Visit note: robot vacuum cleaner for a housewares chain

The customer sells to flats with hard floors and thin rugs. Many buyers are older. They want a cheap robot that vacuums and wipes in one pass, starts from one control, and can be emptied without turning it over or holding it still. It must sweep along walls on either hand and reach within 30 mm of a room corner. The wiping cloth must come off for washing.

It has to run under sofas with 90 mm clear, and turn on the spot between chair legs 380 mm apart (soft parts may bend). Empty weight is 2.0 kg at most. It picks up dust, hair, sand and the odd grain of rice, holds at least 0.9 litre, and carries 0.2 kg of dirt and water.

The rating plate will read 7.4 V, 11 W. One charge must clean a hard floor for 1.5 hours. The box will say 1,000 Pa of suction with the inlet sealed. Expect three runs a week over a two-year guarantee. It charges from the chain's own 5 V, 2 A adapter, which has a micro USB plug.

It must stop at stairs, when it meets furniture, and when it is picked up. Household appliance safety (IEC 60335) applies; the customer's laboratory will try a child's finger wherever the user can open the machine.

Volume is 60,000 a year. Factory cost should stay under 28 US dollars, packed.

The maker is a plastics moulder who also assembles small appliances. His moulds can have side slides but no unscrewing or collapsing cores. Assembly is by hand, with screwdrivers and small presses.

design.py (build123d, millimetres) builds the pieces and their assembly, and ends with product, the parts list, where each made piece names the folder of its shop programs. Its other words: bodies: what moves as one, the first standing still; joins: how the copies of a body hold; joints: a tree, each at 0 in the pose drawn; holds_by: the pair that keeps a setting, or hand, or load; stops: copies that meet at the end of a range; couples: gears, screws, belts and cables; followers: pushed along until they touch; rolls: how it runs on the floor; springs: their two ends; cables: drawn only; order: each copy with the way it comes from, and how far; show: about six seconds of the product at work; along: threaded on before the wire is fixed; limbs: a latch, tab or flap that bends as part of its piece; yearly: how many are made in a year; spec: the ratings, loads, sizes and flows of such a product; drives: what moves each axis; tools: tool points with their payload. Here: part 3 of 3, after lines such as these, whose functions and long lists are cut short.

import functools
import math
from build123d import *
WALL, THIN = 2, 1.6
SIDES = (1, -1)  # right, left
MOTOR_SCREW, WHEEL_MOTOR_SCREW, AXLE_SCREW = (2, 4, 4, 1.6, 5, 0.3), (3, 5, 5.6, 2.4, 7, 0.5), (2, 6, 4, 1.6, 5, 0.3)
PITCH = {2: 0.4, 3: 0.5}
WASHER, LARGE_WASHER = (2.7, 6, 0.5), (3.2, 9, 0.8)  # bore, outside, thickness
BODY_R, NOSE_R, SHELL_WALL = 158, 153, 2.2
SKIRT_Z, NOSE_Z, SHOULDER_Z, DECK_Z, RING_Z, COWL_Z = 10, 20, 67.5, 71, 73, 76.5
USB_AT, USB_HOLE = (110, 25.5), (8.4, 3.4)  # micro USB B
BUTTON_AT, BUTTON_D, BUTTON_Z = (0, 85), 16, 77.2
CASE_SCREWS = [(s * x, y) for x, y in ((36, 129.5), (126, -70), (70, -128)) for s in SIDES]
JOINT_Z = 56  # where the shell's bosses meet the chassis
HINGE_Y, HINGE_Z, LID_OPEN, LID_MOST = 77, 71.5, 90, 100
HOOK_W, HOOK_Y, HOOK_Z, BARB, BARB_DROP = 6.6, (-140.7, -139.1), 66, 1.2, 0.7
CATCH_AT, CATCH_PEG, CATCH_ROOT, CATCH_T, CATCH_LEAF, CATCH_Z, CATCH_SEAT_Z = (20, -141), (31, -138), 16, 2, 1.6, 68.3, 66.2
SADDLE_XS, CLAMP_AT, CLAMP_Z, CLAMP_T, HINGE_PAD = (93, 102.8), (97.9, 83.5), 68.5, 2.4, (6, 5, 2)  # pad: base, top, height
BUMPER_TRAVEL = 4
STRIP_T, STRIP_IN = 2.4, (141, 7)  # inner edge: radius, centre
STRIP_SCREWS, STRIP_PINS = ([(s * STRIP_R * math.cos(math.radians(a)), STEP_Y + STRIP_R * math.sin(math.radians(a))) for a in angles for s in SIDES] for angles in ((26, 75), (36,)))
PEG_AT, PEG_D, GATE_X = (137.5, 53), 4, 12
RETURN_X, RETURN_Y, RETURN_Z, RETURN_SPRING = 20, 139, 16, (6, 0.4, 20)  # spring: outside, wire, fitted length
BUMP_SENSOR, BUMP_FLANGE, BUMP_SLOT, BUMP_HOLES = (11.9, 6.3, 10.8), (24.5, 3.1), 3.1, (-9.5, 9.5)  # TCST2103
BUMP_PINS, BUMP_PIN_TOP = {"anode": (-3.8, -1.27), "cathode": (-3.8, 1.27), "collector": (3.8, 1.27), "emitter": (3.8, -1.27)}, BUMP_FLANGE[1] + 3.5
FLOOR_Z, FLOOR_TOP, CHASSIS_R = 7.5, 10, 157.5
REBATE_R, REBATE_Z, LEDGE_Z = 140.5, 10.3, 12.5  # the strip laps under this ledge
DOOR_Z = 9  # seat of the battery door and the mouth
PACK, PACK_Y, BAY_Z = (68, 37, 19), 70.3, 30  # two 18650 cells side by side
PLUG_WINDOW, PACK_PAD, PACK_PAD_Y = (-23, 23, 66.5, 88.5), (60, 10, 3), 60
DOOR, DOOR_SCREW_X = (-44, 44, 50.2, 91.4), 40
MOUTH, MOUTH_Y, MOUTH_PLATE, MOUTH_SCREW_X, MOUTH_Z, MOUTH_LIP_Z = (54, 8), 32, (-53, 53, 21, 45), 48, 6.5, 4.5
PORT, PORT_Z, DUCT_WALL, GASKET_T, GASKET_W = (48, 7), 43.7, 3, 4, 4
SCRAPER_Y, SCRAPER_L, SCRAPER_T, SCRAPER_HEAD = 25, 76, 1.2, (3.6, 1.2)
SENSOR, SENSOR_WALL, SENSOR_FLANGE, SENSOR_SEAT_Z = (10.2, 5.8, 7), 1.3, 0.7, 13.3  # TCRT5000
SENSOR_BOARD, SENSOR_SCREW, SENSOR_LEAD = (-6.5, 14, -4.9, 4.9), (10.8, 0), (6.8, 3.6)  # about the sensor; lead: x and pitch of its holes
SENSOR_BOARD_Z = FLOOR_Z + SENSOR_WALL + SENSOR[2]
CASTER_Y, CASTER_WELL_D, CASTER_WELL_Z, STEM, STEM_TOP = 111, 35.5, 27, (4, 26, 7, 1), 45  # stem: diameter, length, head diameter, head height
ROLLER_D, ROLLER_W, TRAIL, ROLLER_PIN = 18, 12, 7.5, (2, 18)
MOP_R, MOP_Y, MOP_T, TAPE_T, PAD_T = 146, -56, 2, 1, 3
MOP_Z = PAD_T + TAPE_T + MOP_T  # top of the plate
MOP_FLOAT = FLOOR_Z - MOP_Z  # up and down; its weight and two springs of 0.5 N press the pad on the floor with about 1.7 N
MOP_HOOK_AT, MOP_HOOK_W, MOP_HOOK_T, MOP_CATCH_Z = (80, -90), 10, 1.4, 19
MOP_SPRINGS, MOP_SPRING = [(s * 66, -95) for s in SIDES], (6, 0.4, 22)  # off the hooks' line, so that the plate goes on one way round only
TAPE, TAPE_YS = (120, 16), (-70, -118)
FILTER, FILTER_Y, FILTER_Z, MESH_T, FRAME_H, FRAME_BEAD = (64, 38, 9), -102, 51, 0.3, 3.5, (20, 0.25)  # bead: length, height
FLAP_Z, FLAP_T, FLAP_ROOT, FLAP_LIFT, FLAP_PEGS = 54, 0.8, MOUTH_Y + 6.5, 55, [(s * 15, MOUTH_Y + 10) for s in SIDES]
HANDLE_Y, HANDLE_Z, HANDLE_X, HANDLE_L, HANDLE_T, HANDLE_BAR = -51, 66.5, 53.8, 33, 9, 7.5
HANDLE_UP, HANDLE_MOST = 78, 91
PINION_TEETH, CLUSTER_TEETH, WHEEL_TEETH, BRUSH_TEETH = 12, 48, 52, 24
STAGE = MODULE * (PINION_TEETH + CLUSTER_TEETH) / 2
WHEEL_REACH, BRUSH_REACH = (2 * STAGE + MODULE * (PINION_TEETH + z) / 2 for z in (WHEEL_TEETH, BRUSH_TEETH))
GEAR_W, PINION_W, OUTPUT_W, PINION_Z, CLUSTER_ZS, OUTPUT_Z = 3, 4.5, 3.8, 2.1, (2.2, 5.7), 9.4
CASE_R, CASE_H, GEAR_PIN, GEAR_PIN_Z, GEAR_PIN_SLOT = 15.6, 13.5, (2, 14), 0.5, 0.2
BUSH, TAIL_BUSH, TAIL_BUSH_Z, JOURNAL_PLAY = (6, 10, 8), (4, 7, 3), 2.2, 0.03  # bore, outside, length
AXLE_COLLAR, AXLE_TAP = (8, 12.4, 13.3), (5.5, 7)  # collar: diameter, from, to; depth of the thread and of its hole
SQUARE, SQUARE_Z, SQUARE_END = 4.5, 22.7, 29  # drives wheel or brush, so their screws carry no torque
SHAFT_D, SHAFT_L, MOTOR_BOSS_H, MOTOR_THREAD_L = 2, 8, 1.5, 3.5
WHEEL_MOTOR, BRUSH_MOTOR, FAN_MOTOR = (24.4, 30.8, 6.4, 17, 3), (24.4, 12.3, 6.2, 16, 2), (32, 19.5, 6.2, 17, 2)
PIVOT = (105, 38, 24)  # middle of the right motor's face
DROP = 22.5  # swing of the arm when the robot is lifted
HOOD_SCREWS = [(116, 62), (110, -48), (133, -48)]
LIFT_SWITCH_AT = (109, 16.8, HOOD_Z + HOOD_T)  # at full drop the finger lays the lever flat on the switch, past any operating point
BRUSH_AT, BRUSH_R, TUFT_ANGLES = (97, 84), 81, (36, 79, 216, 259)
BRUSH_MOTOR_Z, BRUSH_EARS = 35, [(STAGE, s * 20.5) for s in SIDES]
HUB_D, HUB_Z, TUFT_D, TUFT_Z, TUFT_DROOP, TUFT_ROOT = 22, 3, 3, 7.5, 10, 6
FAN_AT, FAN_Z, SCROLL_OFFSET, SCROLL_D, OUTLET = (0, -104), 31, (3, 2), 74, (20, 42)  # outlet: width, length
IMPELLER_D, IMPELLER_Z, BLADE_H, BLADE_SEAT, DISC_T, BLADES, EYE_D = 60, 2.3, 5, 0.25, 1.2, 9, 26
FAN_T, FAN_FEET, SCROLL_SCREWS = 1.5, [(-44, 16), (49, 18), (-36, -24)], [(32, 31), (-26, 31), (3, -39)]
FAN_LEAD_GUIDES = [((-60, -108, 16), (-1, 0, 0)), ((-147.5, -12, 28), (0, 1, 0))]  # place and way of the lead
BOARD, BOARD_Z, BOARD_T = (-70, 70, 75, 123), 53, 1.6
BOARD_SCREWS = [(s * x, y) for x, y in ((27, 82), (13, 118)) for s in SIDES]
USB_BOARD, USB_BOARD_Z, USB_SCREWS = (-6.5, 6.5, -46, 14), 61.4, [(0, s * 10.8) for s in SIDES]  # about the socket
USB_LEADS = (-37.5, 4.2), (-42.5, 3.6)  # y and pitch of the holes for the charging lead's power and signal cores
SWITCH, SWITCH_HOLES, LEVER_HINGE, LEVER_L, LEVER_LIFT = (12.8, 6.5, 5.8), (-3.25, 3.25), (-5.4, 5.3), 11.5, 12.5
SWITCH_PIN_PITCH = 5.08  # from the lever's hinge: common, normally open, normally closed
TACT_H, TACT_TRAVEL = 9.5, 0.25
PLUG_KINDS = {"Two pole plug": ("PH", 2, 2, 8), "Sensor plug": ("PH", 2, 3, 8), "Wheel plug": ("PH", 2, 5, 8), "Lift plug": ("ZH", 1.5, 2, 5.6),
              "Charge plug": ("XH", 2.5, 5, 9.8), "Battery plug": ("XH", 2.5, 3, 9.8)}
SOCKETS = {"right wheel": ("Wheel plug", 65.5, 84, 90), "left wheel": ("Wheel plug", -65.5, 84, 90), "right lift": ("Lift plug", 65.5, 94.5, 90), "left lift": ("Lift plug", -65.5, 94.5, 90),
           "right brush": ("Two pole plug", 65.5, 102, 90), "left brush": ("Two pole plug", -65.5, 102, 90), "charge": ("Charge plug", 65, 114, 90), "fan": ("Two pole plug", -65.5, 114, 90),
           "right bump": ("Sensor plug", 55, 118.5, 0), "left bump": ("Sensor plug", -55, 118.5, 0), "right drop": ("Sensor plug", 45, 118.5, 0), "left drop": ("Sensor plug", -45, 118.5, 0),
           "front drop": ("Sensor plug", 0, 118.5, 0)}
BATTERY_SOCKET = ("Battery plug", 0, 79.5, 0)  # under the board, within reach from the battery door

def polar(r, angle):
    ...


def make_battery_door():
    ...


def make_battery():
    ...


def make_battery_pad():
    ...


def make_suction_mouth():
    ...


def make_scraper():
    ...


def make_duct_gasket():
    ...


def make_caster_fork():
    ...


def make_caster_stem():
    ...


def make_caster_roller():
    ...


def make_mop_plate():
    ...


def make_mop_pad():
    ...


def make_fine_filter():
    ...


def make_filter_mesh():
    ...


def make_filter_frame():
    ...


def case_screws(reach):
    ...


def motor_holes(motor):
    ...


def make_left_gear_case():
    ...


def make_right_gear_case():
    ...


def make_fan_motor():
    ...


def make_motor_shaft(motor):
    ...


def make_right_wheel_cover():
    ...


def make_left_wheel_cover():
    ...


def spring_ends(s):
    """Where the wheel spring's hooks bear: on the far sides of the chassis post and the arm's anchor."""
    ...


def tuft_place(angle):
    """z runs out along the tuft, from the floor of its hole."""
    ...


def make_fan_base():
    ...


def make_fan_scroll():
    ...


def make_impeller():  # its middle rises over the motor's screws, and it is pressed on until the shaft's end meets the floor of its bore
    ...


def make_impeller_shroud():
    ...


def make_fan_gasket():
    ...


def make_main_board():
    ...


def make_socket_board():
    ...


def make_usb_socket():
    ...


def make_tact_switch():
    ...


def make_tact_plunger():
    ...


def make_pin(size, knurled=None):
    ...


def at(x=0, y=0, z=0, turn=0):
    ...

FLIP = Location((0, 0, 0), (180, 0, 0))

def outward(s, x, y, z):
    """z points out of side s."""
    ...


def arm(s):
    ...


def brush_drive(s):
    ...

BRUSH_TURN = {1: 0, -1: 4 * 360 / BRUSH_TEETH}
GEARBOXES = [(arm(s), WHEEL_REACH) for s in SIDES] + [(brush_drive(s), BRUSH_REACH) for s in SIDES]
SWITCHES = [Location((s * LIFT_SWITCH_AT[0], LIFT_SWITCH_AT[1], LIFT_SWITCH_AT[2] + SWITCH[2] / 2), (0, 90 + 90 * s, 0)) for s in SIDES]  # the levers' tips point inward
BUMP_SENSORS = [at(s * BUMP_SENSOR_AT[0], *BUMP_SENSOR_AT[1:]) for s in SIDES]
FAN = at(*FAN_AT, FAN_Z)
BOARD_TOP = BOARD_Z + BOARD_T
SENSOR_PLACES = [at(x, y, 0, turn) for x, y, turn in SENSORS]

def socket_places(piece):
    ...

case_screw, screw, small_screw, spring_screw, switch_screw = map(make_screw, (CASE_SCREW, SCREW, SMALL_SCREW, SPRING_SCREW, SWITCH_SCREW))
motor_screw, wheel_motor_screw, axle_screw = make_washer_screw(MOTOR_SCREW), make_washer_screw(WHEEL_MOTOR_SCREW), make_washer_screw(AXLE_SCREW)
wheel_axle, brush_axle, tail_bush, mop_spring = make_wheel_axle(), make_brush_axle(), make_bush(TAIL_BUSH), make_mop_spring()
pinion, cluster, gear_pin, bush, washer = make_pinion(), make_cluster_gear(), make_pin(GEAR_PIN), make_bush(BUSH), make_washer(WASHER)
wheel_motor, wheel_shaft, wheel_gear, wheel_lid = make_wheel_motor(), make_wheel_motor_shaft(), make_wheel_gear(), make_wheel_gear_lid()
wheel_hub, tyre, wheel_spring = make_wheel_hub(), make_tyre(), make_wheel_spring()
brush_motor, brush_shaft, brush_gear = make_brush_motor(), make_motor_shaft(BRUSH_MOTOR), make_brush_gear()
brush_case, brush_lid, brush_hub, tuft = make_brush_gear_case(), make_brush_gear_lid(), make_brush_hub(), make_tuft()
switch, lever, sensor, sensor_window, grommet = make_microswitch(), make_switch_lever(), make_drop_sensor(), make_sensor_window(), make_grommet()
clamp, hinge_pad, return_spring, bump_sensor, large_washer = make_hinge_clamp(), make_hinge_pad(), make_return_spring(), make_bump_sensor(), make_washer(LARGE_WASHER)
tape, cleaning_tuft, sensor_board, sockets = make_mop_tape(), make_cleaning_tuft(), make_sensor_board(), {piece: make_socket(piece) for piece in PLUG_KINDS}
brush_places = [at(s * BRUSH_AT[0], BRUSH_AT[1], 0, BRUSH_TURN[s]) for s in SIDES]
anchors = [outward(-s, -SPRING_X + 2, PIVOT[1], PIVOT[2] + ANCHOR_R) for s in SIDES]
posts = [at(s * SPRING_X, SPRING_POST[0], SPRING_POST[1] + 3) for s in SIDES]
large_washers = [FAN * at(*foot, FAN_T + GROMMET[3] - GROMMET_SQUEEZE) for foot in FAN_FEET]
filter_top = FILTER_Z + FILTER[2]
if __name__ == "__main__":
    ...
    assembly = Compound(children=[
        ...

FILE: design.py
        at(0, FILTER_Y, FILTER_Z) * make_fine_filter(),  # Fine filter-1
        at(0, FILTER_Y, filter_top) * make_filter_mesh(),  # Filter mesh-1
        at(0, FILTER_Y, filter_top + MESH_T) * make_filter_frame(),  # Filter frame-1
        arm(1) * make_right_gear_case(),  # Right gear case-1
        arm(-1) * make_left_gear_case(),  # Left gear case-1
        *[arm(s) * wheel_lid for s in SIDES],  # Wheel gear lid
        *[arm(s) * wheel_motor for s in SIDES],  # Wheel motor
        *[arm(s) * wheel_shaft for s in SIDES],  # Wheel motor shaft
        *[arm(s) * at(WHEEL_REACH) * wheel_gear for s in SIDES],  # Wheel gear
        *[arm(s) * at(WHEEL_REACH) * wheel_axle for s in SIDES],  # Wheel axle
        *[arm(s) * at(WHEEL_REACH, 0, TAIL_BUSH_Z) * tail_bush for s in SIDES],  # Tail bush
        *[arm(s) * at(WHEEL_REACH) * wheel_hub for s in SIDES],  # Wheel hub
        *[arm(s) * at(WHEEL_REACH) * tyre for s in SIDES],  # Tyre
        at() * make_right_wheel_cover(),  # Right wheel cover-1
        at() * make_left_wheel_cover(),  # Left wheel cover-1
        *[Plane(a, (1, 0, 0), b - a).location * wheel_spring for a, b in map(spring_ends, SIDES)],  # Wheel spring
        *[place * washer for place in anchors + posts],  # Spring washer
        *[brush_drive(s) * brush_case for s in SIDES],  # Brush gear case
        *[brush_drive(s) * brush_lid for s in SIDES],  # Brush gear lid
        *[brush_drive(s) * brush_motor for s in SIDES],  # Brush motor
        *[brush_drive(s) * brush_shaft for s in SIDES],  # Brush motor shaft
        *[brush_drive(s) * at(BRUSH_REACH, turn=-BRUSH_TURN[s]) * brush_gear for s in SIDES],  # Brush gear
        *[brush_drive(s) * at(BRUSH_REACH, turn=-BRUSH_TURN[s]) * brush_axle for s in SIDES],  # Brush axle
        *[place * brush_hub for place in brush_places],  # Brush hub
        *[place * tuft_place(a) * tuft for place in brush_places for a in TUFT_ANGLES],  # Tuft
        *[place * at(z=PINION_Z) * pinion for place, _ in GEARBOXES],  # Pinion
        *[place * at(k * STAGE, 0, z) * cluster for place, _ in GEARBOXES for k, z in enumerate(CLUSTER_ZS, 1)],  # Cluster gear
        *[place * at(k * STAGE, 0, GEAR_PIN_Z) * gear_pin for place, _ in GEARBOXES for k in (1, 2)],  # Gear pin
        *[place * at(reach, 0, CASE_H) * bush for place, reach in GEARBOXES],  # Bush
        FAN * make_fan_base(),  # Fan base-1
        FAN * make_fan_scroll(),  # Fan scroll-1
        FAN * make_fan_motor(),  # Fan motor-1
        FAN * make_motor_shaft(FAN_MOTOR),  # Fan motor shaft-1
        FAN * make_impeller(),  # Impeller-1
        FAN * at(z=IMPELLER_Z + DISC_T + BLADE_H) * make_impeller_shroud(),  # Impeller shroud-1
        *[FAN * at(*foot, FAN_T) * grommet for foot in FAN_FEET],  # Grommet
        at(*FAN_AT, PORT_Z) * make_fan_gasket(),  # Fan gasket-1
        at(0, MOUTH_Y, PORT_Z) * make_duct_gasket(),  # Duct gasket-1
        at() * make_suction_mouth(),  # Suction mouth-1
        at(0, SCRAPER_Y) * make_scraper(),  # Scraper-1
        at(0, CASTER_Y) * make_caster_fork(),  # Caster fork-1
        at(0, CASTER_Y, STEM_TOP) * make_caster_stem(),  # Caster stem-1
        outward(1, 0, CASTER_Y - TRAIL, ROLLER_D / 2) * make_caster_roller(),  # Caster roller-1
        outward(1, -ROLLER_PIN[1] / 2, CASTER_Y - TRAIL, ROLLER_D / 2) * make_pin(ROLLER_PIN, (ROLLER_PIN[1] - 2.5, ROLLER_PIN[1] - 0.5)),  # Roller pin-1
        *[place * large_washer for place in large_washers],  # Large washer
        *[place * sensor_window for place in SENSOR_PLACES],  # Sensor window
        *[place * at(z=FLOOR_Z + SENSOR_WALL) * sensor for place in SENSOR_PLACES],  # Drop sensor
        *[place * at(z=SENSOR_BOARD_Z) * sensor_board for place in SENSOR_PLACES],  # Sensor board
        at(0, PACK_Y, DOOR_Z) * make_battery(),  # Battery-1
        at(0, PACK_PAD_Y, BAY_Z - PACK_PAD[2]) * make_battery_pad(),  # Battery pad-1
        at() * make_battery_door(),  # Battery door-1
        at() * make_mop_plate(),  # Mop plate-1
        *[at(*place, MOP_Z) * mop_spring for place in MOP_SPRINGS],  # Mop spring
        *[at(0, y, PAD_T) * tape for y in TAPE_YS],  # Mop tape
        at() * make_mop_pad(),  # Mop pad-1
        at(z=BOARD_Z) * make_main_board(),  # Main board-1
        at(*BUTTON_AT, BOARD_TOP) * make_tact_switch(),  # Tact switch-1
        at(*BUTTON_AT, BOARD_TOP) * make_tact_plunger(),  # Tact plunger-1
        *[place * sockets["Two pole plug"] for place in socket_places("Two pole plug")],  # Two pole plug
        *[place * sockets["Sensor plug"] for place in socket_places("Sensor plug")],  # Sensor plug
        *[place * sockets["Wheel plug"] for place in socket_places("Wheel plug")],  # Wheel plug
        *[place * sockets["Lift plug"] for place in socket_places("Lift plug")],  # Lift plug
        *[place * sockets["Charge plug"] for place in socket_places("Charge plug")],  # Charge plug
        at(*BATTERY_SOCKET[1:3], BOARD_Z) * FLIP * sockets["Battery plug"],  # Battery plug-1
        at(*USB_AT, USB_BOARD_Z) * make_socket_board(),  # Socket board-1
        at(*USB_AT, USB_BOARD_Z + BOARD_T) * make_usb_socket(),  # USB socket-1
        *[at(*place, JOINT_Z - WALL) * FLIP * case_screw for place in CASE_SCREWS],  # Case screw
        *[place * at(x, 0, BUMP_FLANGE[1]) * case_screw for place in BUMP_SENSORS for x in BUMP_HOLES],  # Case screw
        *[arm(s) * at(*hole, THIN) * wheel_motor_screw for s in SIDES for hole in motor_holes(WHEEL_MOTOR)],  # Wheel motor screw
        *[brush_drive(s) * at(*hole, THIN) * motor_screw for s in SIDES for hole in motor_holes(BRUSH_MOTOR)],  # Motor screw
        *[FAN * at(*hole, FAN_T) * motor_screw for hole in motor_holes(FAN_MOTOR)],  # Motor screw
        *[arm(s) * at(WHEEL_REACH, 0, SQUARE_END + THIN) * axle_screw for s in SIDES],  # Axle screw
        *[place * at(z=HUB_Z + THIN) * FLIP * axle_screw for place in brush_places],  # Axle screw
        *[place * at(*hole, CASE_H + THIN) * small_screw for place, reach in GEARBOXES for hole in case_screws(reach)],  # Small screw
        *[FAN * at(*hole) * FLIP * small_screw for hole in SCROLL_SCREWS],  # Small screw

        *[at(*hole, SKIRT_Z - STRIP_T + 0.9) * FLIP * small_screw for hole in STRIP_SCREWS],  # Small screw
        *[at(*CATCH_AT, CATCH_SEAT_Z - THIN) * FLIP * small_screw],  # Small screw
        *[at(USB_AT[0] + x, USB_AT[1] + y, USB_BOARD_Z) * FLIP * small_screw for x, y in USB_SCREWS],  # Small screw
        *[place * at(*SENSOR_SCREW, SENSOR_BOARD_Z + BOARD_T) * small_screw for place in SENSOR_PLACES],  # Small screw
        *[place * at(z=WASHER[2]) * spring_screw for place in anchors + posts],  # Spring screw
        *[at(s * x, y, PIVOT[2] + WALL) * screw for s in SIDES for x, y in HOOD_SCREWS],  # Screw
        *[brush_drive(s) * at(*ear, CASE_H) * FLIP * screw for s in SIDES for ear in BRUSH_EARS],  # Screw
        *[at(*hole, BOARD_TOP) * screw for hole in BOARD_SCREWS],  # Screw
        *[at(s * MOUTH_SCREW_X, MOUTH_Y, MOUTH_Z) * FLIP * screw for s in SIDES],  # Screw
        *[at(s * DOOR_SCREW_X, PACK_Y - 10, FLOOR_Z) * FLIP * screw for s in SIDES],  # Screw
        *[place * at(z=LARGE_WASHER[2]) * screw for place in large_washers],  # Screw
        *[at(s * CLAMP_AT[0], CLAMP_AT[1], CLAMP_Z - CLAMP_T) * FLIP * screw for s in SIDES],  # Screw
        *[at(s * LIFT_SWITCH_AT[0] + x, LIFT_SWITCH_AT[1], LIFT_SWITCH_AT[2] + SWITCH[2]) * switch_screw for s in SIDES for x in SWITCH_HOLES],  # Switch screw
    ])


# ---------------------------------------------------------------- product

def made(material, finish, **more):
    return {"material": material, "finish": finish, **more}


def bought(name, material, finish, grams, **more):
    return {"bought": name, "material": material, "finish": finish, "grams": grams, **more}


def motor_threads(motor):
    return [{"male": False, "d": motor[4], "pitch": PITCH[motor[4]], "from": [x, y, 0], "to": [x, y, -MOTOR_THREAD_L]} for x, y in motor_holes(motor)]


def washer_screw(size, grams):
    d, length, *_, t = size
    return bought(f"pan head screw M{d} x {length} with captive washer (ISO 10644) and nylon patch", "steel", "zinc steel", grams,
                  threads=[{"male": True, "d": d, "pitch": PITCH[d], "from": [0, 0, 0], "to": [0, 0, t - length]}])


def copies(name, first, last=None):
    return [f"{name}-{k}" for k in range(first, (last or first) + 1)]


def point(place, x=0, y=0, z=0):
    return list((place * at(x, y, z)).position)


WHITE, BLACK, NATURAL, POM = "#f2f2f4 plastic", "#161616 plastic", "#ece8dc plastic", "acetal (POM)"
AXLE_THREAD = [{"male": False, "d": AXLE_SCREW[0], "pitch": PITCH[AXLE_SCREW[0]], "from": [0, 0, SQUARE_END], "to": [0, 0, SQUARE_END - AXLE_TAP[0]]}]
AXLE_STEEL = "cold-heading steel C10C"
WHEEL_MOTOR_NAME = "brushed DC motor 370, 7.4 V 1.2 W, 5500 rpm, with Hall encoder and knurled shaft"
BRUSH_MOTOR_NAME = "small brushed DC motor 300, 6 V, 5000 rpm, with knurled shaft"
FAN_MOTOR_NAME = "brushed DC motor 500, 7.4 V 6 W, 14000 rpm, with knurled shaft"
SWITCH_NAME, TACT_NAME = "subminiature microswitch with lever, 13 x 6, 3 A", "tactile switch 6 x 6 x 9.5, surface mount, 1.6 N"
MADE = {
    "Chassis": made("ABS", BLACK), "Top shell": made("ABS", WHITE), "Lid": made("ABS", WHITE), "Hinge clamp": made("ABS", WHITE), "Lid catch": made(POM, BLACK),
    "Button": made("ABS", "chrome"), "Label": made("PET", "#d3d7dc plastic"), "Cleaning brush": made("PP", BLACK),
    "Bumper": made("ABS", WHITE), "Bumper window": made("PC", "#1c1818 plastic"), "Bumper strip": made("ABS", BLACK), "Return spring": made("spring steel", "steel"),
    "Bin tub": made("PP", WHITE), "Bin cover": made("PP", WHITE), "Bin handle": made("PP", WHITE), "Inlet flap": made("TPE", "grey rubber"),
    "Filter mesh": made("fabric", "light grey fabric"), "Filter frame": made("PP", "grey plastic"),
    "Right gear case": made("ABS", BLACK), "Left gear case": made("ABS", BLACK), "Wheel gear lid": made("ABS", BLACK), "Wheel gear": made("PA6", NATURAL),
    "Wheel hub": made("ABS", BLACK), "Tyre": made("TPE", "#2c2c2c rubber"), "Right wheel cover": made("ABS", BLACK), "Left wheel cover": made("ABS", BLACK),
    "Wheel spring": made("spring steel", "steel"), "Brush gear case": made("ABS", NATURAL), "Brush gear lid": made("ABS", NATURAL), "Brush gear": made("PA6", NATURAL),
    "Brush hub": made("PP", BLACK), "Pinion": made("PA6", NATURAL), "Cluster gear": made(POM, NATURAL),
    "Fan base": made("ABS", BLACK), "Fan scroll": made("ABS", BLACK), "Impeller": made("ABS", NATURAL), "Impeller shroud": made("ABS", NATURAL),
    "Fan gasket": made("foam", "dark grey foam"), "Duct gasket": made("foam", "dark grey foam"), "Battery pad": made("foam", "dark grey foam"),
    "Suction mouth": made("ABS", BLACK), "Scraper": made("TPE", "grey rubber"), "Caster fork": made(POM, BLACK), "Caster roller": made("PA6", NATURAL),
    "Sensor window": made("PC", "clear"), "Battery door": made("ABS", BLACK), "Mop plate": made("ABS", BLACK), "Mop pad": made("fabric", "#9fb4c8 fabric"),
    "Wheel axle": made(AXLE_STEEL, "steel", threads=AXLE_THREAD), "Brush axle": made(AXLE_STEEL, "steel", threads=AXLE_THREAD),
    "Bin seal": made("foam", "white foam"), "Mop spring": made("stainless steel 304", "stainless steel"),
    "Main board": made("FR4", "green"), "Socket board": made("FR4", "green"), "Sensor board": made("FR4", "green")}
BOUGHT = {
    "Wheel motor": bought(WHEEL_MOTOR_NAME, "steel", "zinc steel", 50, threads=motor_threads(WHEEL_MOTOR)), "Wheel motor shaft": bought(WHEEL_MOTOR_NAME, "steel", "steel", 3),
    "Brush motor": bought(BRUSH_MOTOR_NAME, "steel", "zinc steel", 21.6, threads=motor_threads(BRUSH_MOTOR)), "Brush motor shaft": bought(BRUSH_MOTOR_NAME, "steel", "steel", 0.5),
    "Fan motor": bought(FAN_MOTOR_NAME, "steel", "zinc steel", 48, threads=motor_threads(FAN_MOTOR)), "Fan motor shaft": bought(FAN_MOTOR_NAME, "steel", "steel", 0.7),
    "Battery": bought("lithium-ion battery pack, 2 cells 18650, 7.4 V 2000 mAh, with protection and balancing board and thermistor", "steel", "blue plastic", 92),
    "Microswitch": bought(SWITCH_NAME, "pbt", "black plastic", 0.5), "Switch lever": bought(SWITCH_NAME, "stainless steel 301", "stainless steel", 0.1),
    "Tact switch": bought(TACT_NAME, "pa6", "black plastic", 0.25), "Tact plunger": bought(TACT_NAME, "pom", "grey plastic", 0.09),
    "Drop sensor": bought("infrared reflective sensor TCRT5000, 3.3 V 20 mA", "PC", "black plastic", 0.4),
    "Bump sensor": bought("slotted optical switch TCST2103, 3.3 V 20 mA", "PC", "black plastic", 0.9),
    "Two pole plug": bought("JST PH connector, 2 poles, 2 A, socket with its plug", "PA6", NATURAL, 0.2),
    "Sensor plug": bought("JST PH connector, 3 poles, 2 A, socket with its plug", "PA6", NATURAL, 0.3),
    "Wheel plug": bought("JST PH connector, 5 poles, 2 A, socket with its plug", "PA6", NATURAL, 0.45),
    "Lift plug": bought("JST ZH connector, 2 poles, 1 A, socket with its plug", "PA6", NATURAL, 0.1),
    "Charge plug": bought("JST XH connector, 5 poles, 3 A, socket with its plug", "PA6", NATURAL, 0.8),
    "Battery plug": bought("JST XH connector, 3 poles, 3 A, socket with its plug", "PA6", NATURAL, 0.5),
    "Light pipe": bought("press-fit light pipe 3 x 20", "PC", "clear", 0.17),
    "USB socket": bought("micro USB B socket, upright, 5 V 2 A", "stainless steel 304", "blackened steel", 0.4),
    "Fine filter": bought("pleated air filter 64 x 38 x 9 in a foam rim", "felt", "white felt", 4),
    "Tuft": bought("nylon bristle tuft 3 x 75", "PA6", "#b5aca6 plastic", 0.5, flexible=True),
    "Cleaning tuft": bought("nylon bristle tuft 2.5 x 8", "PA6", BLACK, 0.04),
    "Mop tape": bought("hook-and-loop tape 16 x 120, self-adhesive", "fabric", "black fabric", 0.8),
    "Grommet": bought("rubber grommet for an 8 mm hole, 8 x 5, 1.5 mm panel", "rubber", "black rubber", 0.5), "Hinge pad": {"bought": "FOOT 6x2"},
    "Bush": bought("sintered bronze bush 6 x 10 x 8", "sintered bronze", "bronze", 2.7), "Tail bush": bought("sintered bronze bush 4 x 7 x 3", "sintered bronze", "bronze", 0.5),
    "Caster stem": bought("knurled steel pin with head 4 x 26", "steel", "zinc steel", 2.9),
    "Hinge pin": bought("knurled steel pin 3 x 28", "steel", "steel", 1.6), "Handle pin": bought("knurled steel pin 2 x 12", "steel", "steel", 0.3),
    "Roller pin": bought("knurled steel pin 2 x 18", "steel", "steel", 0.45), "Gear pin": {"bought": "ISO2338 2x14"},
    "Spring washer": {"bought": "ISO7089 M2.5"}, "Large washer": bought("large or penny washer ISO7093 M3, 9 x 0.8, zinc steel", "mild steel", "zinc steel", 0.35),
    "Case screw": {"bought": "TAPPING 2.9x9.5"}, "Screw": {"bought": "TAPPING 2.6x8"}, "Switch screw": {"bought": "TAPPING 1.6x10"},
    "Small screw": {"bought": "TAPPING 2.2x6.5"}, "Spring screw": {"bought": "TAPPING 2.2x8"},
    "Motor screw": washer_screw(MOTOR_SCREW, 0.25), "Wheel motor screw": washer_screw(WHEEL_MOTOR_SCREW, 0.75),
    "Axle screw": washer_screw(AXLE_SCREW, 0.3)}

X, Y, Z, DOWN = [1, 0, 0], [0, 1, 0], [0, 0, 1], [0, 0, -1]
NAMED = (("right", 1, 1), ("left", -1, 2))
PLUGS = [f"{piece}-{k}" for piece in PLUG_KINDS for k, _ in enumerate(socket_places(piece), 1)]
bodies = {"frame": ["Chassis-1"], "lid": ["Lid-1", *copies("Hinge pin", 1, 2)], "button": ["Button-1", "Tact plunger-1"],
          "bin": ["Bin tub-1", "Bin cover-1", "Bin seal-1", "Inlet flap-1", "Fine filter-1", "Filter mesh-1", "Filter frame-1", *copies("Handle pin", 1, 2)], "handle": ["Bin handle-1"],
          "bumper": ["Bumper-1", "Bumper window-1", "Bumper strip-1", *copies("Small screw", 20, 23)],
          "fan": ["Fan motor shaft-1", "Impeller-1", "Impeller shroud-1"],
          "caster": ["Caster fork-1", "Roller pin-1", "Caster stem-1"], "roller": ["Caster roller-1"],
          "mop": ["Mop plate-1", "Mop pad-1", *copies("Mop tape", 1, 2)]}
joints = [
    {"name": "lid", "type": "hinge", "on": "frame", "moves": "lid", "at": [0, HINGE_Y, HINGE_Z], "axis": [-1, 0, 0], "range": [-LID_OPEN, LID_MOST - LID_OPEN],
     "after": {"handle": -HANDLE_UP}, "holds_by": ["Hinge pad-1", "Hinge pin-1"]},
    {"name": "bin", "type": "slide", "on": "frame", "moves": "bin", "at": [0, 0, DECK_Z], "axis": Z, "range": [0, 70], "comes_out": True},
    {"name": "handle", "type": "hinge", "on": "bin", "moves": "handle", "at": [0, HANDLE_Y, HANDLE_Z], "axis": X, "range": [-HANDLE_UP, HANDLE_MOST - HANDLE_UP],
     "holds_by": ["Handle pin-1", "Bin handle-1"]},
    {"name": "bumper", "type": "slide", "on": "frame", "moves": "bumper", "at": [0, PEG_AT[1], LEDGE_Z], "axis": [0, -1, 0], "range": [0, BUMPER_TRAVEL]},
    {"name": "button", "type": "slide", "on": "frame", "moves": "button", "at": [*BUTTON_AT, BUTTON_Z], "axis": DOWN, "range": [0, TACT_TRAVEL]},
    {"name": "mop", "type": "slide", "on": "frame", "moves": "mop", "at": [0, MOP_HOOK_AT[1], FLOOR_TOP], "axis": Z, "range": [-MOP_FLOAT, MOP_FLOAT], "lifted": True},
    {"name": "fan", "type": "hinge", "on": "frame", "moves": "fan", "at": point(FAN), "axis": DOWN},
    {"name": "caster swivel", "type": "hinge", "on": "frame", "moves": "caster", "at": [0, CASTER_Y, STEM_TOP - 5], "axis": Z},
    {"name": "caster roller", "type": "hinge", "on": "caster", "moves": "roller", "at": [0, CASTER_Y - TRAIL, ROLLER_D / 2], "axis": [-1, 0, 0]}]
joins = [["Label-1", "Top shell-1", "glue"], ["Cleaning brush-1", "Top shell-1", "rests"], ["Bumper window-1", "Bumper-1", "glue"], ["Button-1", "Tact plunger-1", "rests"],
         ["Bin cover-1", "Bin tub-1", "snap"], ["Inlet flap-1", "Bin tub-1", "press"], ["Filter frame-1", "Bin tub-1", "press"], ["Filter frame-1", "Bin tub-1", "snap"], ["Bin seal-1", "Bin cover-1", "press"],
         ["Light pipe-1", "Top shell-1", "press"], ["Caster stem-1", "Caster fork-1", "press"],
         ["Impeller-1", "Fan motor shaft-1", "press"], ["Impeller shroud-1", "Impeller-1", "weld"], ["Roller pin-1", "Caster fork-1", "press"],
         ["Fan gasket-1", "Fan scroll-1", "glue"], ["Duct gasket-1", "Chassis-1", "glue"], ["Battery pad-1", "Chassis-1", "glue"],
         ["USB socket-1", "Socket board-1", "solder"], *[[part, "Main board-1", "solder"] for part in PLUGS + ["Battery plug-1", "Tact switch-1"]],
         *[[part, "Cleaning brush-1", "press"] for part in copies("Cleaning tuft", 1, 6)],  # each tuft is driven in with a wire anchor
         *[join for k in (1, 2, 3) for join in ([f"Sensor window-{k}", "Chassis-1", "glue"], [f"Drop sensor-{k}", f"Sensor board-{k}", "solder"])]]
stops = [{"joint": "lid", "at": LID_MOST - LID_OPEN, "between": ["Lid-1", "Top shell-1"]}, *[{"joint": "handle", "at": v, "between": ["Bin handle-1", "Bin cover-1"]} for v in (-HANDLE_UP, HANDLE_MOST - HANDLE_UP)],
         {"joint": "bin", "at": 0, "between": ["Bin tub-1", "Top shell-1"]}, *[{"joint": "bumper", "at": v, "between": ["Bumper strip-1", "Chassis-1"]} for v in (0, BUMPER_TRAVEL)],
         {"joint": "mop", "at": MOP_FLOAT, "between": ["Mop plate-1", "Chassis-1"]}, {"joint": "mop", "at": -MOP_FLOAT, "between": ["right mop hook", "Chassis-1"]}]
drives = [{"joint": "fan", "by": ["Fan motor-1", "Fan motor shaft-1"], "rated": 0.003, "peak": 0.005, "speed": 14000 * 6}]  # peak: at the driver's limit of 1.3 A
followers = [{"joint": "lid catch", "between": ["Lid catch-1", "Lid-1"], "toward": -1}]
couples, springs, order = [], [], []


def put(parts, way=None, travel=None, **more):
    return {"put": [parts] if isinstance(parts, str) else parts, **({"from": way, "travel": travel} if way else {}), **more}


def gearbox(name, k, on, case, lid, motor, screws, shaft, gear, axle, out, tail=()):
    """Bodies, joints and meshes of gearbox k, and the steps that build it."""
    place, reach = GEARBOXES[k - 1]
    clusters, pins, pinion = copies("Cluster gear", 2 * k - 1, 2 * k), copies("Gear pin", 2 * k - 1, 2 * k), f"Pinion-{k}"
    stages = [f"{name} motor", f"{name} gear 1", f"{name} gear 2", name]
    bodies.update({stages[0]: [shaft, pinion], stages[1]: clusters[:1], stages[2]: clusters[1:], name: [gear, axle, *out]})
    axis = [-1, 0, 0] if reach == WHEEL_REACH else [0, 0, 1 if k == 3 else -1]
    for stage, x, z in zip(stages, (0, STAGE, 2 * STAGE, reach), (0, 6, 9, CASE_H + 4)):
        joints.append({"name": stage, "type": "hinge", "on": on, "moves": stage, "at": point(place, x, 0, z), "axis": axis})
    teeth = (CLUSTER_TEETH, CLUSTER_TEETH, WHEEL_TEETH if reach == WHEEL_REACH else BRUSH_TEETH)
    meshes = [pinion, *clusters, gear]
    couples.extend({"follows": stages[i], "drive": stages[i + 1], "ratio": -teeth[i] / PINION_TEETH, "between": meshes[i:i + 2]} for i in (2, 1, 0))
    joins.extend([[pinion, shaft, "press"], [gear, axle, "press"], [f"Bush-{k}", lid, "press"], *[[part, case, "press"] for part in (*pins, *tail)]])
    way = list(Plane(place).z_dir)
    back = [-v for v in way]
    return [put(case), put([motor, shaft], back, 15), put(screws, way, 20), put(pinion, way, 15), put([*pins, *tail], way, 18),
            put(clusters[0], way, 15), put(clusters[1], way, 15), {"group": f"{name} output", "steps": [put(axle), put(gear, back, 15)]}, put(f"@{name} output", way, 15),
            {"group": f"{name} lid", "steps": [put(lid), put(f"Bush-{k}", back, 14)]}, put(f"@{name} lid", way, 25), put(copies("Small screw", 4 * k - 3, 4 * k), way, 15)]


for side, s, k in NAMED:
    out, case, cover, tufts = [s, 0, 0], f"{side.title()} gear case-1", f"{side.title()} wheel cover-1", copies("Tuft", 4 * k - 3, 4 * k)
    screws = copies("Wheel motor screw", 2 * k - 1, 2 * k)
    bodies[f"{side} arm"] = [case, f"Wheel gear lid-{k}", f"Wheel motor-{k}", f"Bush-{k}", f"Tail bush-{k}", f"Spring washer-{k}", f"Spring screw-{k}",
                             *copies("Gear pin", 2 * k - 1, 2 * k), *screws, *copies("Small screw", 4 * k - 3, 4 * k)]
    joints.append({"name": f"{side} arm", "type": "hinge", "on": "frame", "moves": f"{side} arm", "at": point(arm(s), z=8), "axis": X, "range": [0, DROP], "lifted": True})
    stops += [{"joint": f"{side} arm", "at": v, "between": [case, cover]} for v in (0, DROP)]
    steps = gearbox(f"{side} wheel", k, f"{side} arm", case, f"Wheel gear lid-{k}", f"Wheel motor-{k}", screws, f"Wheel motor shaft-{k}", f"Wheel gear-{k}", f"Wheel axle-{k}",
                    [f"Wheel hub-{k}", f"Tyre-{k}", f"Axle screw-{k}"], [f"Tail bush-{k}"])
    order.append({"group": f"{side} road wheel", "steps": [put(f"Wheel hub-{k}"), put(f"Tyre-{k}", in_place="poured")]})  # injected round the hub
    order.append({"group": f"{side} wheel module", "steps": steps + [put(f"@{side} road wheel", out, 20), put(f"Axle screw-{k}", out, 15), put(f"Wheel spring-{k}", [-s, 0, 0], 10),
                                                                   put(f"Spring washer-{k}", [-s, 0, 0], 10), put(f"Spring screw-{k}", [-s, 0, 0], 12)]})
    steps = gearbox(f"{side} brush", k + 2, "frame", f"Brush gear case-{k}", f"Brush gear lid-{k}", f"Brush motor-{k}", copies("Motor screw", 2 * k - 1, 2 * k), f"Brush motor shaft-{k}",
                    f"Brush gear-{k}", f"Brush axle-{k}", [f"Brush hub-{k}", f"Axle screw-{k + 2}", *tufts])
    order.append({"group": f"{side} brush drive", "steps": steps})
    order.append({"group": f"{side} side brush", "steps": [put(f"Brush hub-{k}"), *[put(tuft, list(Plane(at(turn=BRUSH_TURN[s]) * tuft_place(a)).z_dir), 10) for tuft, a in zip(tufts, TUFT_ANGLES)]]})
    # 69 to 1 and 32 to 1, at 70 % of the motors' 1.1 and 0.6 mN m (stalled 5.4 and 3.2)
    drives += [{"joint": f"{side} wheel", "by": [f"Wheel motor-{k}", f"Wheel motor shaft-{k}"], "rated": 0.05, "peak": 0.26, "speed": 70 * 6},
               {"joint": f"{side} brush", "by": [f"Brush motor-{k}", f"Brush motor shaft-{k}"], "rated": 0.013, "peak": 0.07, "speed": 125 * 6}]
    name = f"{side} lift switch"
    bodies[name] = [f"Switch lever-{k}"]
    joints.append({"name": name, "type": "hinge", "on": "frame", "moves": name, "at": point(SWITCHES[k - 1], *LEVER_HINGE), "axis": list(-Plane(SWITCHES[k - 1]).z_dir), "range": [0, LEVER_LIFT + 0.5]})
    followers.append({"joint": name, "between": [f"Switch lever-{k}", case], "toward": -1})
    joins += [[f"Tyre-{k}", f"Wheel hub-{k}", "overmould"], [f"Handle pin-{k}", "Bin cover-1", "press"], [f"Hinge pin-{k}", "Lid-1", "press"],
              [f"Hinge pad-{k}", f"Hinge clamp-{k}", "glue"], [f"Mop tape-{k}", "Mop plate-1", "glue"],
              [f"Mop tape-{k}", "Mop pad-1", "sew"],  # hook and loop: the pad peels off for washing
              *[[tuft, f"Brush hub-{k}", "press"] for tuft in tufts]]  # each tuft is driven in with a wire anchor
    post, anchor = spring_ends(s)
    springs += [{"copy": f"Wheel spring-{k}", "from": ["frame", list(post)], "to": [f"{side} arm", list(anchor)]},
                {"copy": f"Return spring-{k}", "from": ["frame", [s * RETURN_X, RETURN_Y, RETURN_Z]], "to": ["bumper", [s * RETURN_X, RETURN_Y + RETURN_SPRING[2], RETURN_Z]]},
                {"copy": f"Mop spring-{k}", "from": ["frame", [*MOP_SPRINGS[k - 1], MOP_Z + MOP_SPRING[2]]], "to": ["mop", [*MOP_SPRINGS[k - 1], MOP_Z]]}]

order += [
    {"group": "fan unit", "steps": [put("Fan base-1"), put(copies("Grommet", 1, 3), Z, 10), put(["Fan motor-1", "Fan motor shaft-1"], DOWN, 20), put(copies("Motor screw", 5, 6), Z, 15),
                                    {"group": "rotor", "steps": [put("Impeller-1"), put("Impeller shroud-1", Z, 10)]}, put("@rotor", Z, 15),
                                    put("Fan scroll-1", Z, 20), put(copies("Small screw", 17, 19), DOWN, 12), put("Fan gasket-1", Z, 10)]},
    {"group": "caster unit", "steps": [put("Caster fork-1"), put("Caster roller-1", DOWN, 20), put("Roller pin-1", X, 25)]},
    {"group": "board", "steps": [put("Main board-1"), put(PLUGS, Z, 12), put(["Tact switch-1", "Tact plunger-1"], Z, 12), put("Battery plug-1", DOWN, 12)]},
    *[{"group": f"{side} clamp", "steps": [put(f"Hinge clamp-{k}"), put(f"Hinge pad-{k}", Z, 10)]} for side, _, k in NAMED],
    {"group": "top", "steps": [put("Top shell-1"), put("Lid-1", path=[[0, -9, 0], [0, 0, 30]]), put("Hinge pin-1", [-1, 0, 0], 30), put("Hinge pin-2", X, 30),
                               put("@right clamp", DOWN, 60), put("@left clamp", DOWN, 60), put(copies("Screw", 22, 23), DOWN, 60),
                               put("Lid catch-1", DOWN, 60), put("Small screw-24", DOWN, 60), put("Button-1", DOWN, 60),
                               {"group": "charging socket", "steps": [put("Socket board-1"), put("USB socket-1", Z, 10)]}, put("@charging socket", DOWN, 65),
                               put(copies("Small screw", 25, 26), DOWN, 60), put(["Label-1", "Light pipe-1"], Z, 25)]},
    {"group": "bin cover", "steps": [put("Bin cover-1"), put("Bin handle-1", Z, 20), put("Handle pin-1", X, 14), put("Handle pin-2", [-1, 0, 0], 14), put("Bin seal-1", DOWN, 20)]},
    {"group": "dust bin", "steps": [put("Bin tub-1"), put("Inlet flap-1", Z, 20), put("Fine filter-1", Z, 25), put("Filter mesh-1", Z, 15), put("Filter frame-1", Z, 15), put("@bin cover", Z, 20)]},
    {"group": "bumper shell", "steps": [put("Bumper-1"), put("Bumper window-1", Y, 150), put(copies("Return spring", 1, 2), [0, -1, 0], 12)]},
    {"group": "mouth", "steps": [put("Suction mouth-1"), put("Scraper-1", Z, 12)]},
    {"group": "mop", "steps": [put("Mop plate-1"), put(copies("Mop tape", 1, 2), DOWN, 10), put("Mop pad-1", DOWN, 10), put(copies("Mop spring", 1, 2), Z, 15)]},
    {"group": "cleaning tool", "steps": [put("Cleaning brush-1"), put(copies("Cleaning tuft", 1, 6), DOWN, 10)]},
    *[{"group": f"drop unit {k}", "steps": [put(f"Sensor board-{k}"), put(f"Drop sensor-{k}", DOWN, 10)]} for k in (1, 2, 3)],
    put("Chassis-1"), put(copies("Sensor window", 1, 3), Z, 50), *[put(f"@drop unit {k}", Z, 50) for k in (1, 2, 3)], put(copies("Small screw", 27, 29), Z, 45),
    put("Duct gasket-1", Z, 15), put("Battery pad-1", DOWN, 30),
    put(copies("Bump sensor", 1, 2), Z, 45), put(copies("Case screw", 7, 10), Z, 45),
    put("@caster unit", DOWN, 35), put("Caster stem-1", Z, 35), put("@mouth", DOWN, 10), put(copies("Screw", 15, 16), DOWN, 15),
    put("@right wheel module", Z, 60), put("@left wheel module", Z, 60), put(copies("Spring washer", 3, 4), Z, 35), put(copies("Spring screw", 3, 4), Z, 40),
    put(["Right wheel cover-1", "Left wheel cover-1"], Z, 50), put(copies("Screw", 1, 6), Z, 55),
    *[put([f"Microswitch-{k}", f"Switch lever-{k}"], Z, 25) for k in (1, 2)], put(copies("Switch screw", 1, 4), Z, 25),
    put("@right brush drive", Z, 60), put("@left brush drive", Z, 60), put(copies("Screw", 7, 10), Z, 55),
    put("@fan unit", Z, 45), put(copies("Large washer", 1, 3), Z, 35), put(copies("Screw", 19, 21), Z, 35), put("@board", Z, 20), put(copies("Screw", 11, 14), Z, 25),
    put("@top", Z, 70), put(copies("Case screw", 1, 6), DOWN, 45),
    put("@bumper shell", Y, 160), put("Bumper strip-1", DOWN, 12), put(copies("Small screw", 20, 23), DOWN, 15),
    put("Battery-1", DOWN, 30), put("Battery door-1", DOWN, 10), put(copies("Screw", 17, 18), DOWN, 15),
    put("@right side brush", DOWN, 15), put("@left side brush", DOWN, 15), put(copies("Axle screw", 3, 4), DOWN, 15),
    put("@mop", DOWN, 30), put("@dust bin", Z, 70), put("@cleaning tool", Z, 20)]


def lead(colours, d, start, apart, way, socket, side=(0, 1), poles=None):
    """The cores of a lead, from terminals that lie apart about start, side by side along the way, up past the board's edge on that side and over into
    their poles (counted from the socket's middle); with no side, into a socket under the board."""
    (body, first, leaving), (piece, x, y, turn), r = start, socket, 5
    _, pitch, _, height = PLUG_KINDS[piece]
    top = BOARD_TOP + height
    loop = [((x, y, BOARD_Z - height), Z)] if not side else [
        ((x + 2 * r * side[0], y + 2 * r * side[1], top), Z), ((x + r * side[0], y + r * side[1], top + r), (-side[0], -side[1], 0)), ((x, y, top), DOWN)]
    row, cores = Vector(polar(1, turn)), []
    for k, colour in enumerate(colours):
        n = k - (len(colours) - 1) / 2
        pole = poles[k] if poles else n
        run = [(Vector(p) + Vector(v).cross(Vector(Z)).normalized() * (pole * d), v) for p, v in way] + [(Vector(p) + row * (pole * pitch), v) for p, v in loop]
        cores.append({"d": d, "finish": f"{colour} plastic",
                      "through": [[body, list(Vector(first) + Vector(apart) * n), leaving], *[["frame", list(p), list(v)] for p, v in run]]})
    return cores


# Rails: battery 7.4 V (6.2 to 8.4), fused at 3 A, 1.5 A (11 W) with all motors at their rated load and 2.9 A with all stalled; logic 3.3 V, 0.1 A, from the regulator,
# with a switched branch for the sensors. On a hard floor it draws about 1.15 A (fan 0.8, wheels 0.15, brushes 0.1, logic 0.1): 1.5 hours from nine tenths of the pack's 2 Ah.
# Charging: an SLM6800 on the socket board takes 5 V, 1.8 A at most, and by itself precharges, holds 0.9 A and then 8.4 V, ends the charge and watches the pack's
# thermistor. Its five-pole lead carries pack, ground, "plugged", thermistor and "charging".
# Wheel motors: a DRV8251 bridge each (stall 0.45 A, limit 0.6 A), with their Hall encoders on the same five-pole leads. It brakes by shorting the motors,
# which stops the robot in about 26 mm; the front drop sensor leads the caster by 33. The first 80 mm of every forward start are at half speed, and the robot
# backs up straight, by at most half of what the encoders have counted straight ahead since the last button press, turn, lift or backing up.
# Fan (0.8 A): a third DRV8251, which limits start and stall to 1.3 A (2.6 W in a jammed motor), on a two-pole lead; its shunt tells the controller of a jam.
# Brush motors (0.1 A, stall 0.28 A, pulsed to 6 V): a resettable fuse, a low-side AO3400A and a flyback diode each, on two-pole leads.
# Drop and bump sensors: three-pole leads (emitter, receiver, ground); on each bump sensor a link takes the diode's cathode to the grounded pin of the transistor.
# Lift switches: two-pole leads on the common and the normally open pin, in parallel on one input with a pull-up.
# The button starts and stops all drives; the charging plug also stops them. There are no holding brakes.
POWER, SIGNAL, SENSING = ("red", "black"), ("yellow", "black"), ("red", "white", "black")
SENSOR_HOLES = [point(place, SENSOR_LEAD[0], 0, SENSOR_BOARD_Z + BOARD_T) for place in SENSOR_PLACES]
# round the back of the wheel arch, which leaves enough lead to plug it in with the shell laid aside
CHARGE_WAY = [((112, -34, 54.5), (0.2, -1, 0)), ((130, -54, 50), X), ((146.5, -28, 48), Y), ((146, 10, 48), Y), ((137, 48, 48), (-0.4, 1, 0)), ((104, 100, 46), (-1, 0.9, 0))]
cables = [
    *lead(SENSING, 1.3, ("frame", (-19, 77, DOOR_Z + PACK[2]), Z), (-1.4, 0, 0),  # its slack is pushed up through the window, and lets the pack lie beside the bay
          [((-19, 84, 40), (0.3, 1, 0)), ((-8, 85, 34), (1, 0, -0.3)), ((10, 85, 34), X), ((19, 77, 38), (0, -1, 0)), ((10, 69.5, 35), (-1, 0, 0)), ((0, 73, 34), (-0.3, 1, 0))], BATTERY_SOCKET, None),
    *lead(SENSING, 0.9, ("frame", SENSOR_HOLES[0], Z), (0, -SENSOR_LEAD[1], 0), [], SOCKETS["front drop"]),
    *lead(POWER, 1.2, ("frame", point(FAN, -FAN_MOTOR[0] / 2 - 3, 0, 1.4 - FAN_MOTOR[1]), [-1, 0, 0]), (0, 4, 0),
          [FAN_LEAD_GUIDES[0], ((-105, -102, 24), (-1, 0.5, 0)), ((-131, -78, 28), (-0.6, 1, 0)), ((-145.5, -42, 28), (-0.2, 1, 0)), FAN_LEAD_GUIDES[1],
           ((-145, 28, 28), (0.2, 1, 0)), ((-135, 58, 32), (0.5, 1, 0.1)), ((-104, 101, 38), (1, 0.9, 0.1))], SOCKETS["fan"], (-1, 0)),
    *[core for colours, (y, pitch), poles in zip((POWER, ("green", "white", "yellow")), USB_LEADS, ((-2, -1), (2, 1, 0)))
      for core in lead(colours, 1.1, ("frame", (USB_AT[0], USB_AT[1] + y, USB_BOARD_Z), DOWN), (pitch, 0, 0), CHARGE_WAY, SOCKETS["charge"], (1, 0), poles)]]
for side, s, k in NAMED:
    pins = {name: point(BUMP_SENSORS[k - 1], *pin, BUMP_PIN_TOP) for name, pin in BUMP_PINS.items()}
    cables += [
        *lead((*POWER, "grey", "blue", "white"), 0.9, (f"{side} arm", point(arm(s), -9.3, 0, -WHEEL_MOTOR[1] - 7), [-s, 0, 0]), Plane(arm(s)).y_dir * 2,
              [((s * 54, 54, 27), (0, 1, 0.6)), ((s * 64, 65, 38), (s, 0.5, 0.6))], SOCKETS[f"{side} wheel"], (s, 0)),
        *lead(SIGNAL, 0.9, ("frame", point(SWITCHES[k - 1], -SWITCH_PIN_PITCH / 2, -5), [0, -1, 0]), (-SWITCH_PIN_PITCH, 0, 0),
              [((s * 108, 1, 53), (0, -1, 0.2)), ((s * 112, -3, 55), (s, 0, 0.3)), ((s * 116.8, 12, 57.6), Y), ((s * 121.5, 36, 57), (s * 0.2, 1, -0.1)),
               ((s * 119, 68, 47), (-s * 0.4, 1, -0.2)), ((s * 92, 93, 47), (-s, 0.3, 0))], SOCKETS[f"{side} lift"], (s, 0)),
        *lead(POWER, 1, ("frame", (s * (BRUSH_AT[0] - BRUSH_REACH), BRUSH_AT[1], BRUSH_MOTOR_Z + BRUSH_MOTOR[1] + 2.5), [s * 0.7, 0.7, 0]), (0, 16, 0),
              [((s * 68, 100, 49.5), (s, 0.5, 0))], SOCKETS[f"{side} brush"], (s, 0)),
        *[core for colour, pin, pole in zip(SENSING, ("anode", "collector", "emitter"), (-1, 0, 1))
          for core in lead([colour], 0.9, ("frame", pins[pin], Z), (0, 0, 0), [], SOCKETS[f"{side} bump"], poles=[pole])],
        {"d": 0.9, "finish": "black plastic", "through": [["frame", pins["cathode"], Z], ["frame", pins["emitter"], DOWN]]},
        *lead(SENSING, 0.9, ("frame", SENSOR_HOLES[k], Z), (SENSOR_LEAD[1], 0, 0),
              [((s * 130, 58, 38), (-s * 0.3, 1, 0.1)), ((s * 116, 80, 40), (-s * 0.7, 1, 0)), ((s * 88, 108, 40), (-s, 0.8, 0)), ((s * 62, 130, 44), (-s, 0.3, 0.3))], SOCKETS[f"{side} drop"], (s * 0.45, 0.9))]

product = {
    "name": "Robot vacuum cleaner",
    "yearly": 60000,
    "pieces": {**{name: {"folder": name.lower().replace(" ", "_"), **piece} for name, piece in MADE.items()}, **BOUGHT},
    "bodies": bodies, "joins": joins, "joints": joints, "stops": stops, "couples": couples, "followers": followers, "springs": springs, "drives": drives,
    "cables": cables,
    "limbs": [{"name": "inlet flap", "of": "Inlet flap-1", "box": [[-PORT[0], MOUTH_Y - PORT[1], FLAP_Z - 1], [PORT[0], FLAP_ROOT, FLAP_Z + 1]],
               "at": [0, FLAP_ROOT, FLAP_Z + FLAP_T / 2], "axis": [-1, 0, 0], "range": [0, FLAP_LIFT], "holds_by": "load"},
              {"name": "lid catch", "of": "Lid catch-1", "box": [[-3, HOOK_Y[0] - CATCH_LEAF - 1, CATCH_Z - 1], [CATCH_ROOT, HOOK_Y[0] + 1, CATCH_Z + CATCH_T + 1]],
               "at": [CATCH_ROOT, HOOK_Y[0] - CATCH_LEAF / 2, CATCH_Z + CATCH_T / 2], "axis": Z, "range": [0, 5.3]},
              *[{"name": f"{side} mop hook", "of": "Mop plate-1", "at": [s * (MOP_HOOK_AT[0] - 1), MOP_HOOK_AT[1], MOP_Z + 0.5], "axis": [0, -s, 0], "range": [0, 4],
                 "box": [[s * MOP_HOOK_AT[0] - 3, MOP_HOOK_AT[1] - MOP_HOOK_W, MOP_Z + 0.5], [s * MOP_HOOK_AT[0] + 3, MOP_HOOK_AT[1] + MOP_HOOK_W, MOP_CATCH_Z + 6]]} for side, s, _ in NAMED]],
    "rolls": {"along": Y, "wheels": [["right wheel", "Tyre-1"], ["left wheel", "Tyre-2"], ["caster roller", "Caster roller-1"]]},
    "tools": [{"on": "Suction mouth-1", "at": [0, MOUTH_Y, MOUTH_Z], "payload_kg": 0.2}],
    "order": order,
    "show": [{"move": {"bin": 65}, "seconds": 0.7}, {"move": {"bin": 0}, "seconds": 0.7}, {"move": {"handle": -HANDLE_UP}, "seconds": 0.5}, {"move": {"lid": -LID_OPEN}, "seconds": 1},
             {"move": {"button": TACT_TRAVEL}, "seconds": 0.2},
             {"move": {"button": 0, "roll": 400, "right brush": 1440, "left brush": 1440, "fan": 7200}, "seconds": 1.8, "steady": True},
             {"move": {"bumper": BUMPER_TRAVEL}, "seconds": 0.2},
             {"move": {"bumper": 0, "roll": 200, "right brush": 2160, "left brush": 2160, "fan": 10800, "caster swivel": 180}, "seconds": 1, "steady": True}],
    "spec": {"size": [322, 322, None], "grams": 1800,
             "volts": 7.4, "watts": 11, "run_hours": 1.5,
             # one stream, which passes the mesh and the fine filter between its two stretches
             "flows": [{"of": "air", "in": [0, MOUTH_Y, FLOOR_TOP], "out": [0, FILTER_Y, FILTER_Z + FILTER[2] + 5], "open": {"inlet flap": FLAP_LIFT}, "bore": 5},
                       {"of": "air", "in": [*FAN_AT, FILTER_Z - 2], "out": [10, 6 - BODY_R, 33], "bore": 1.5}]},
}
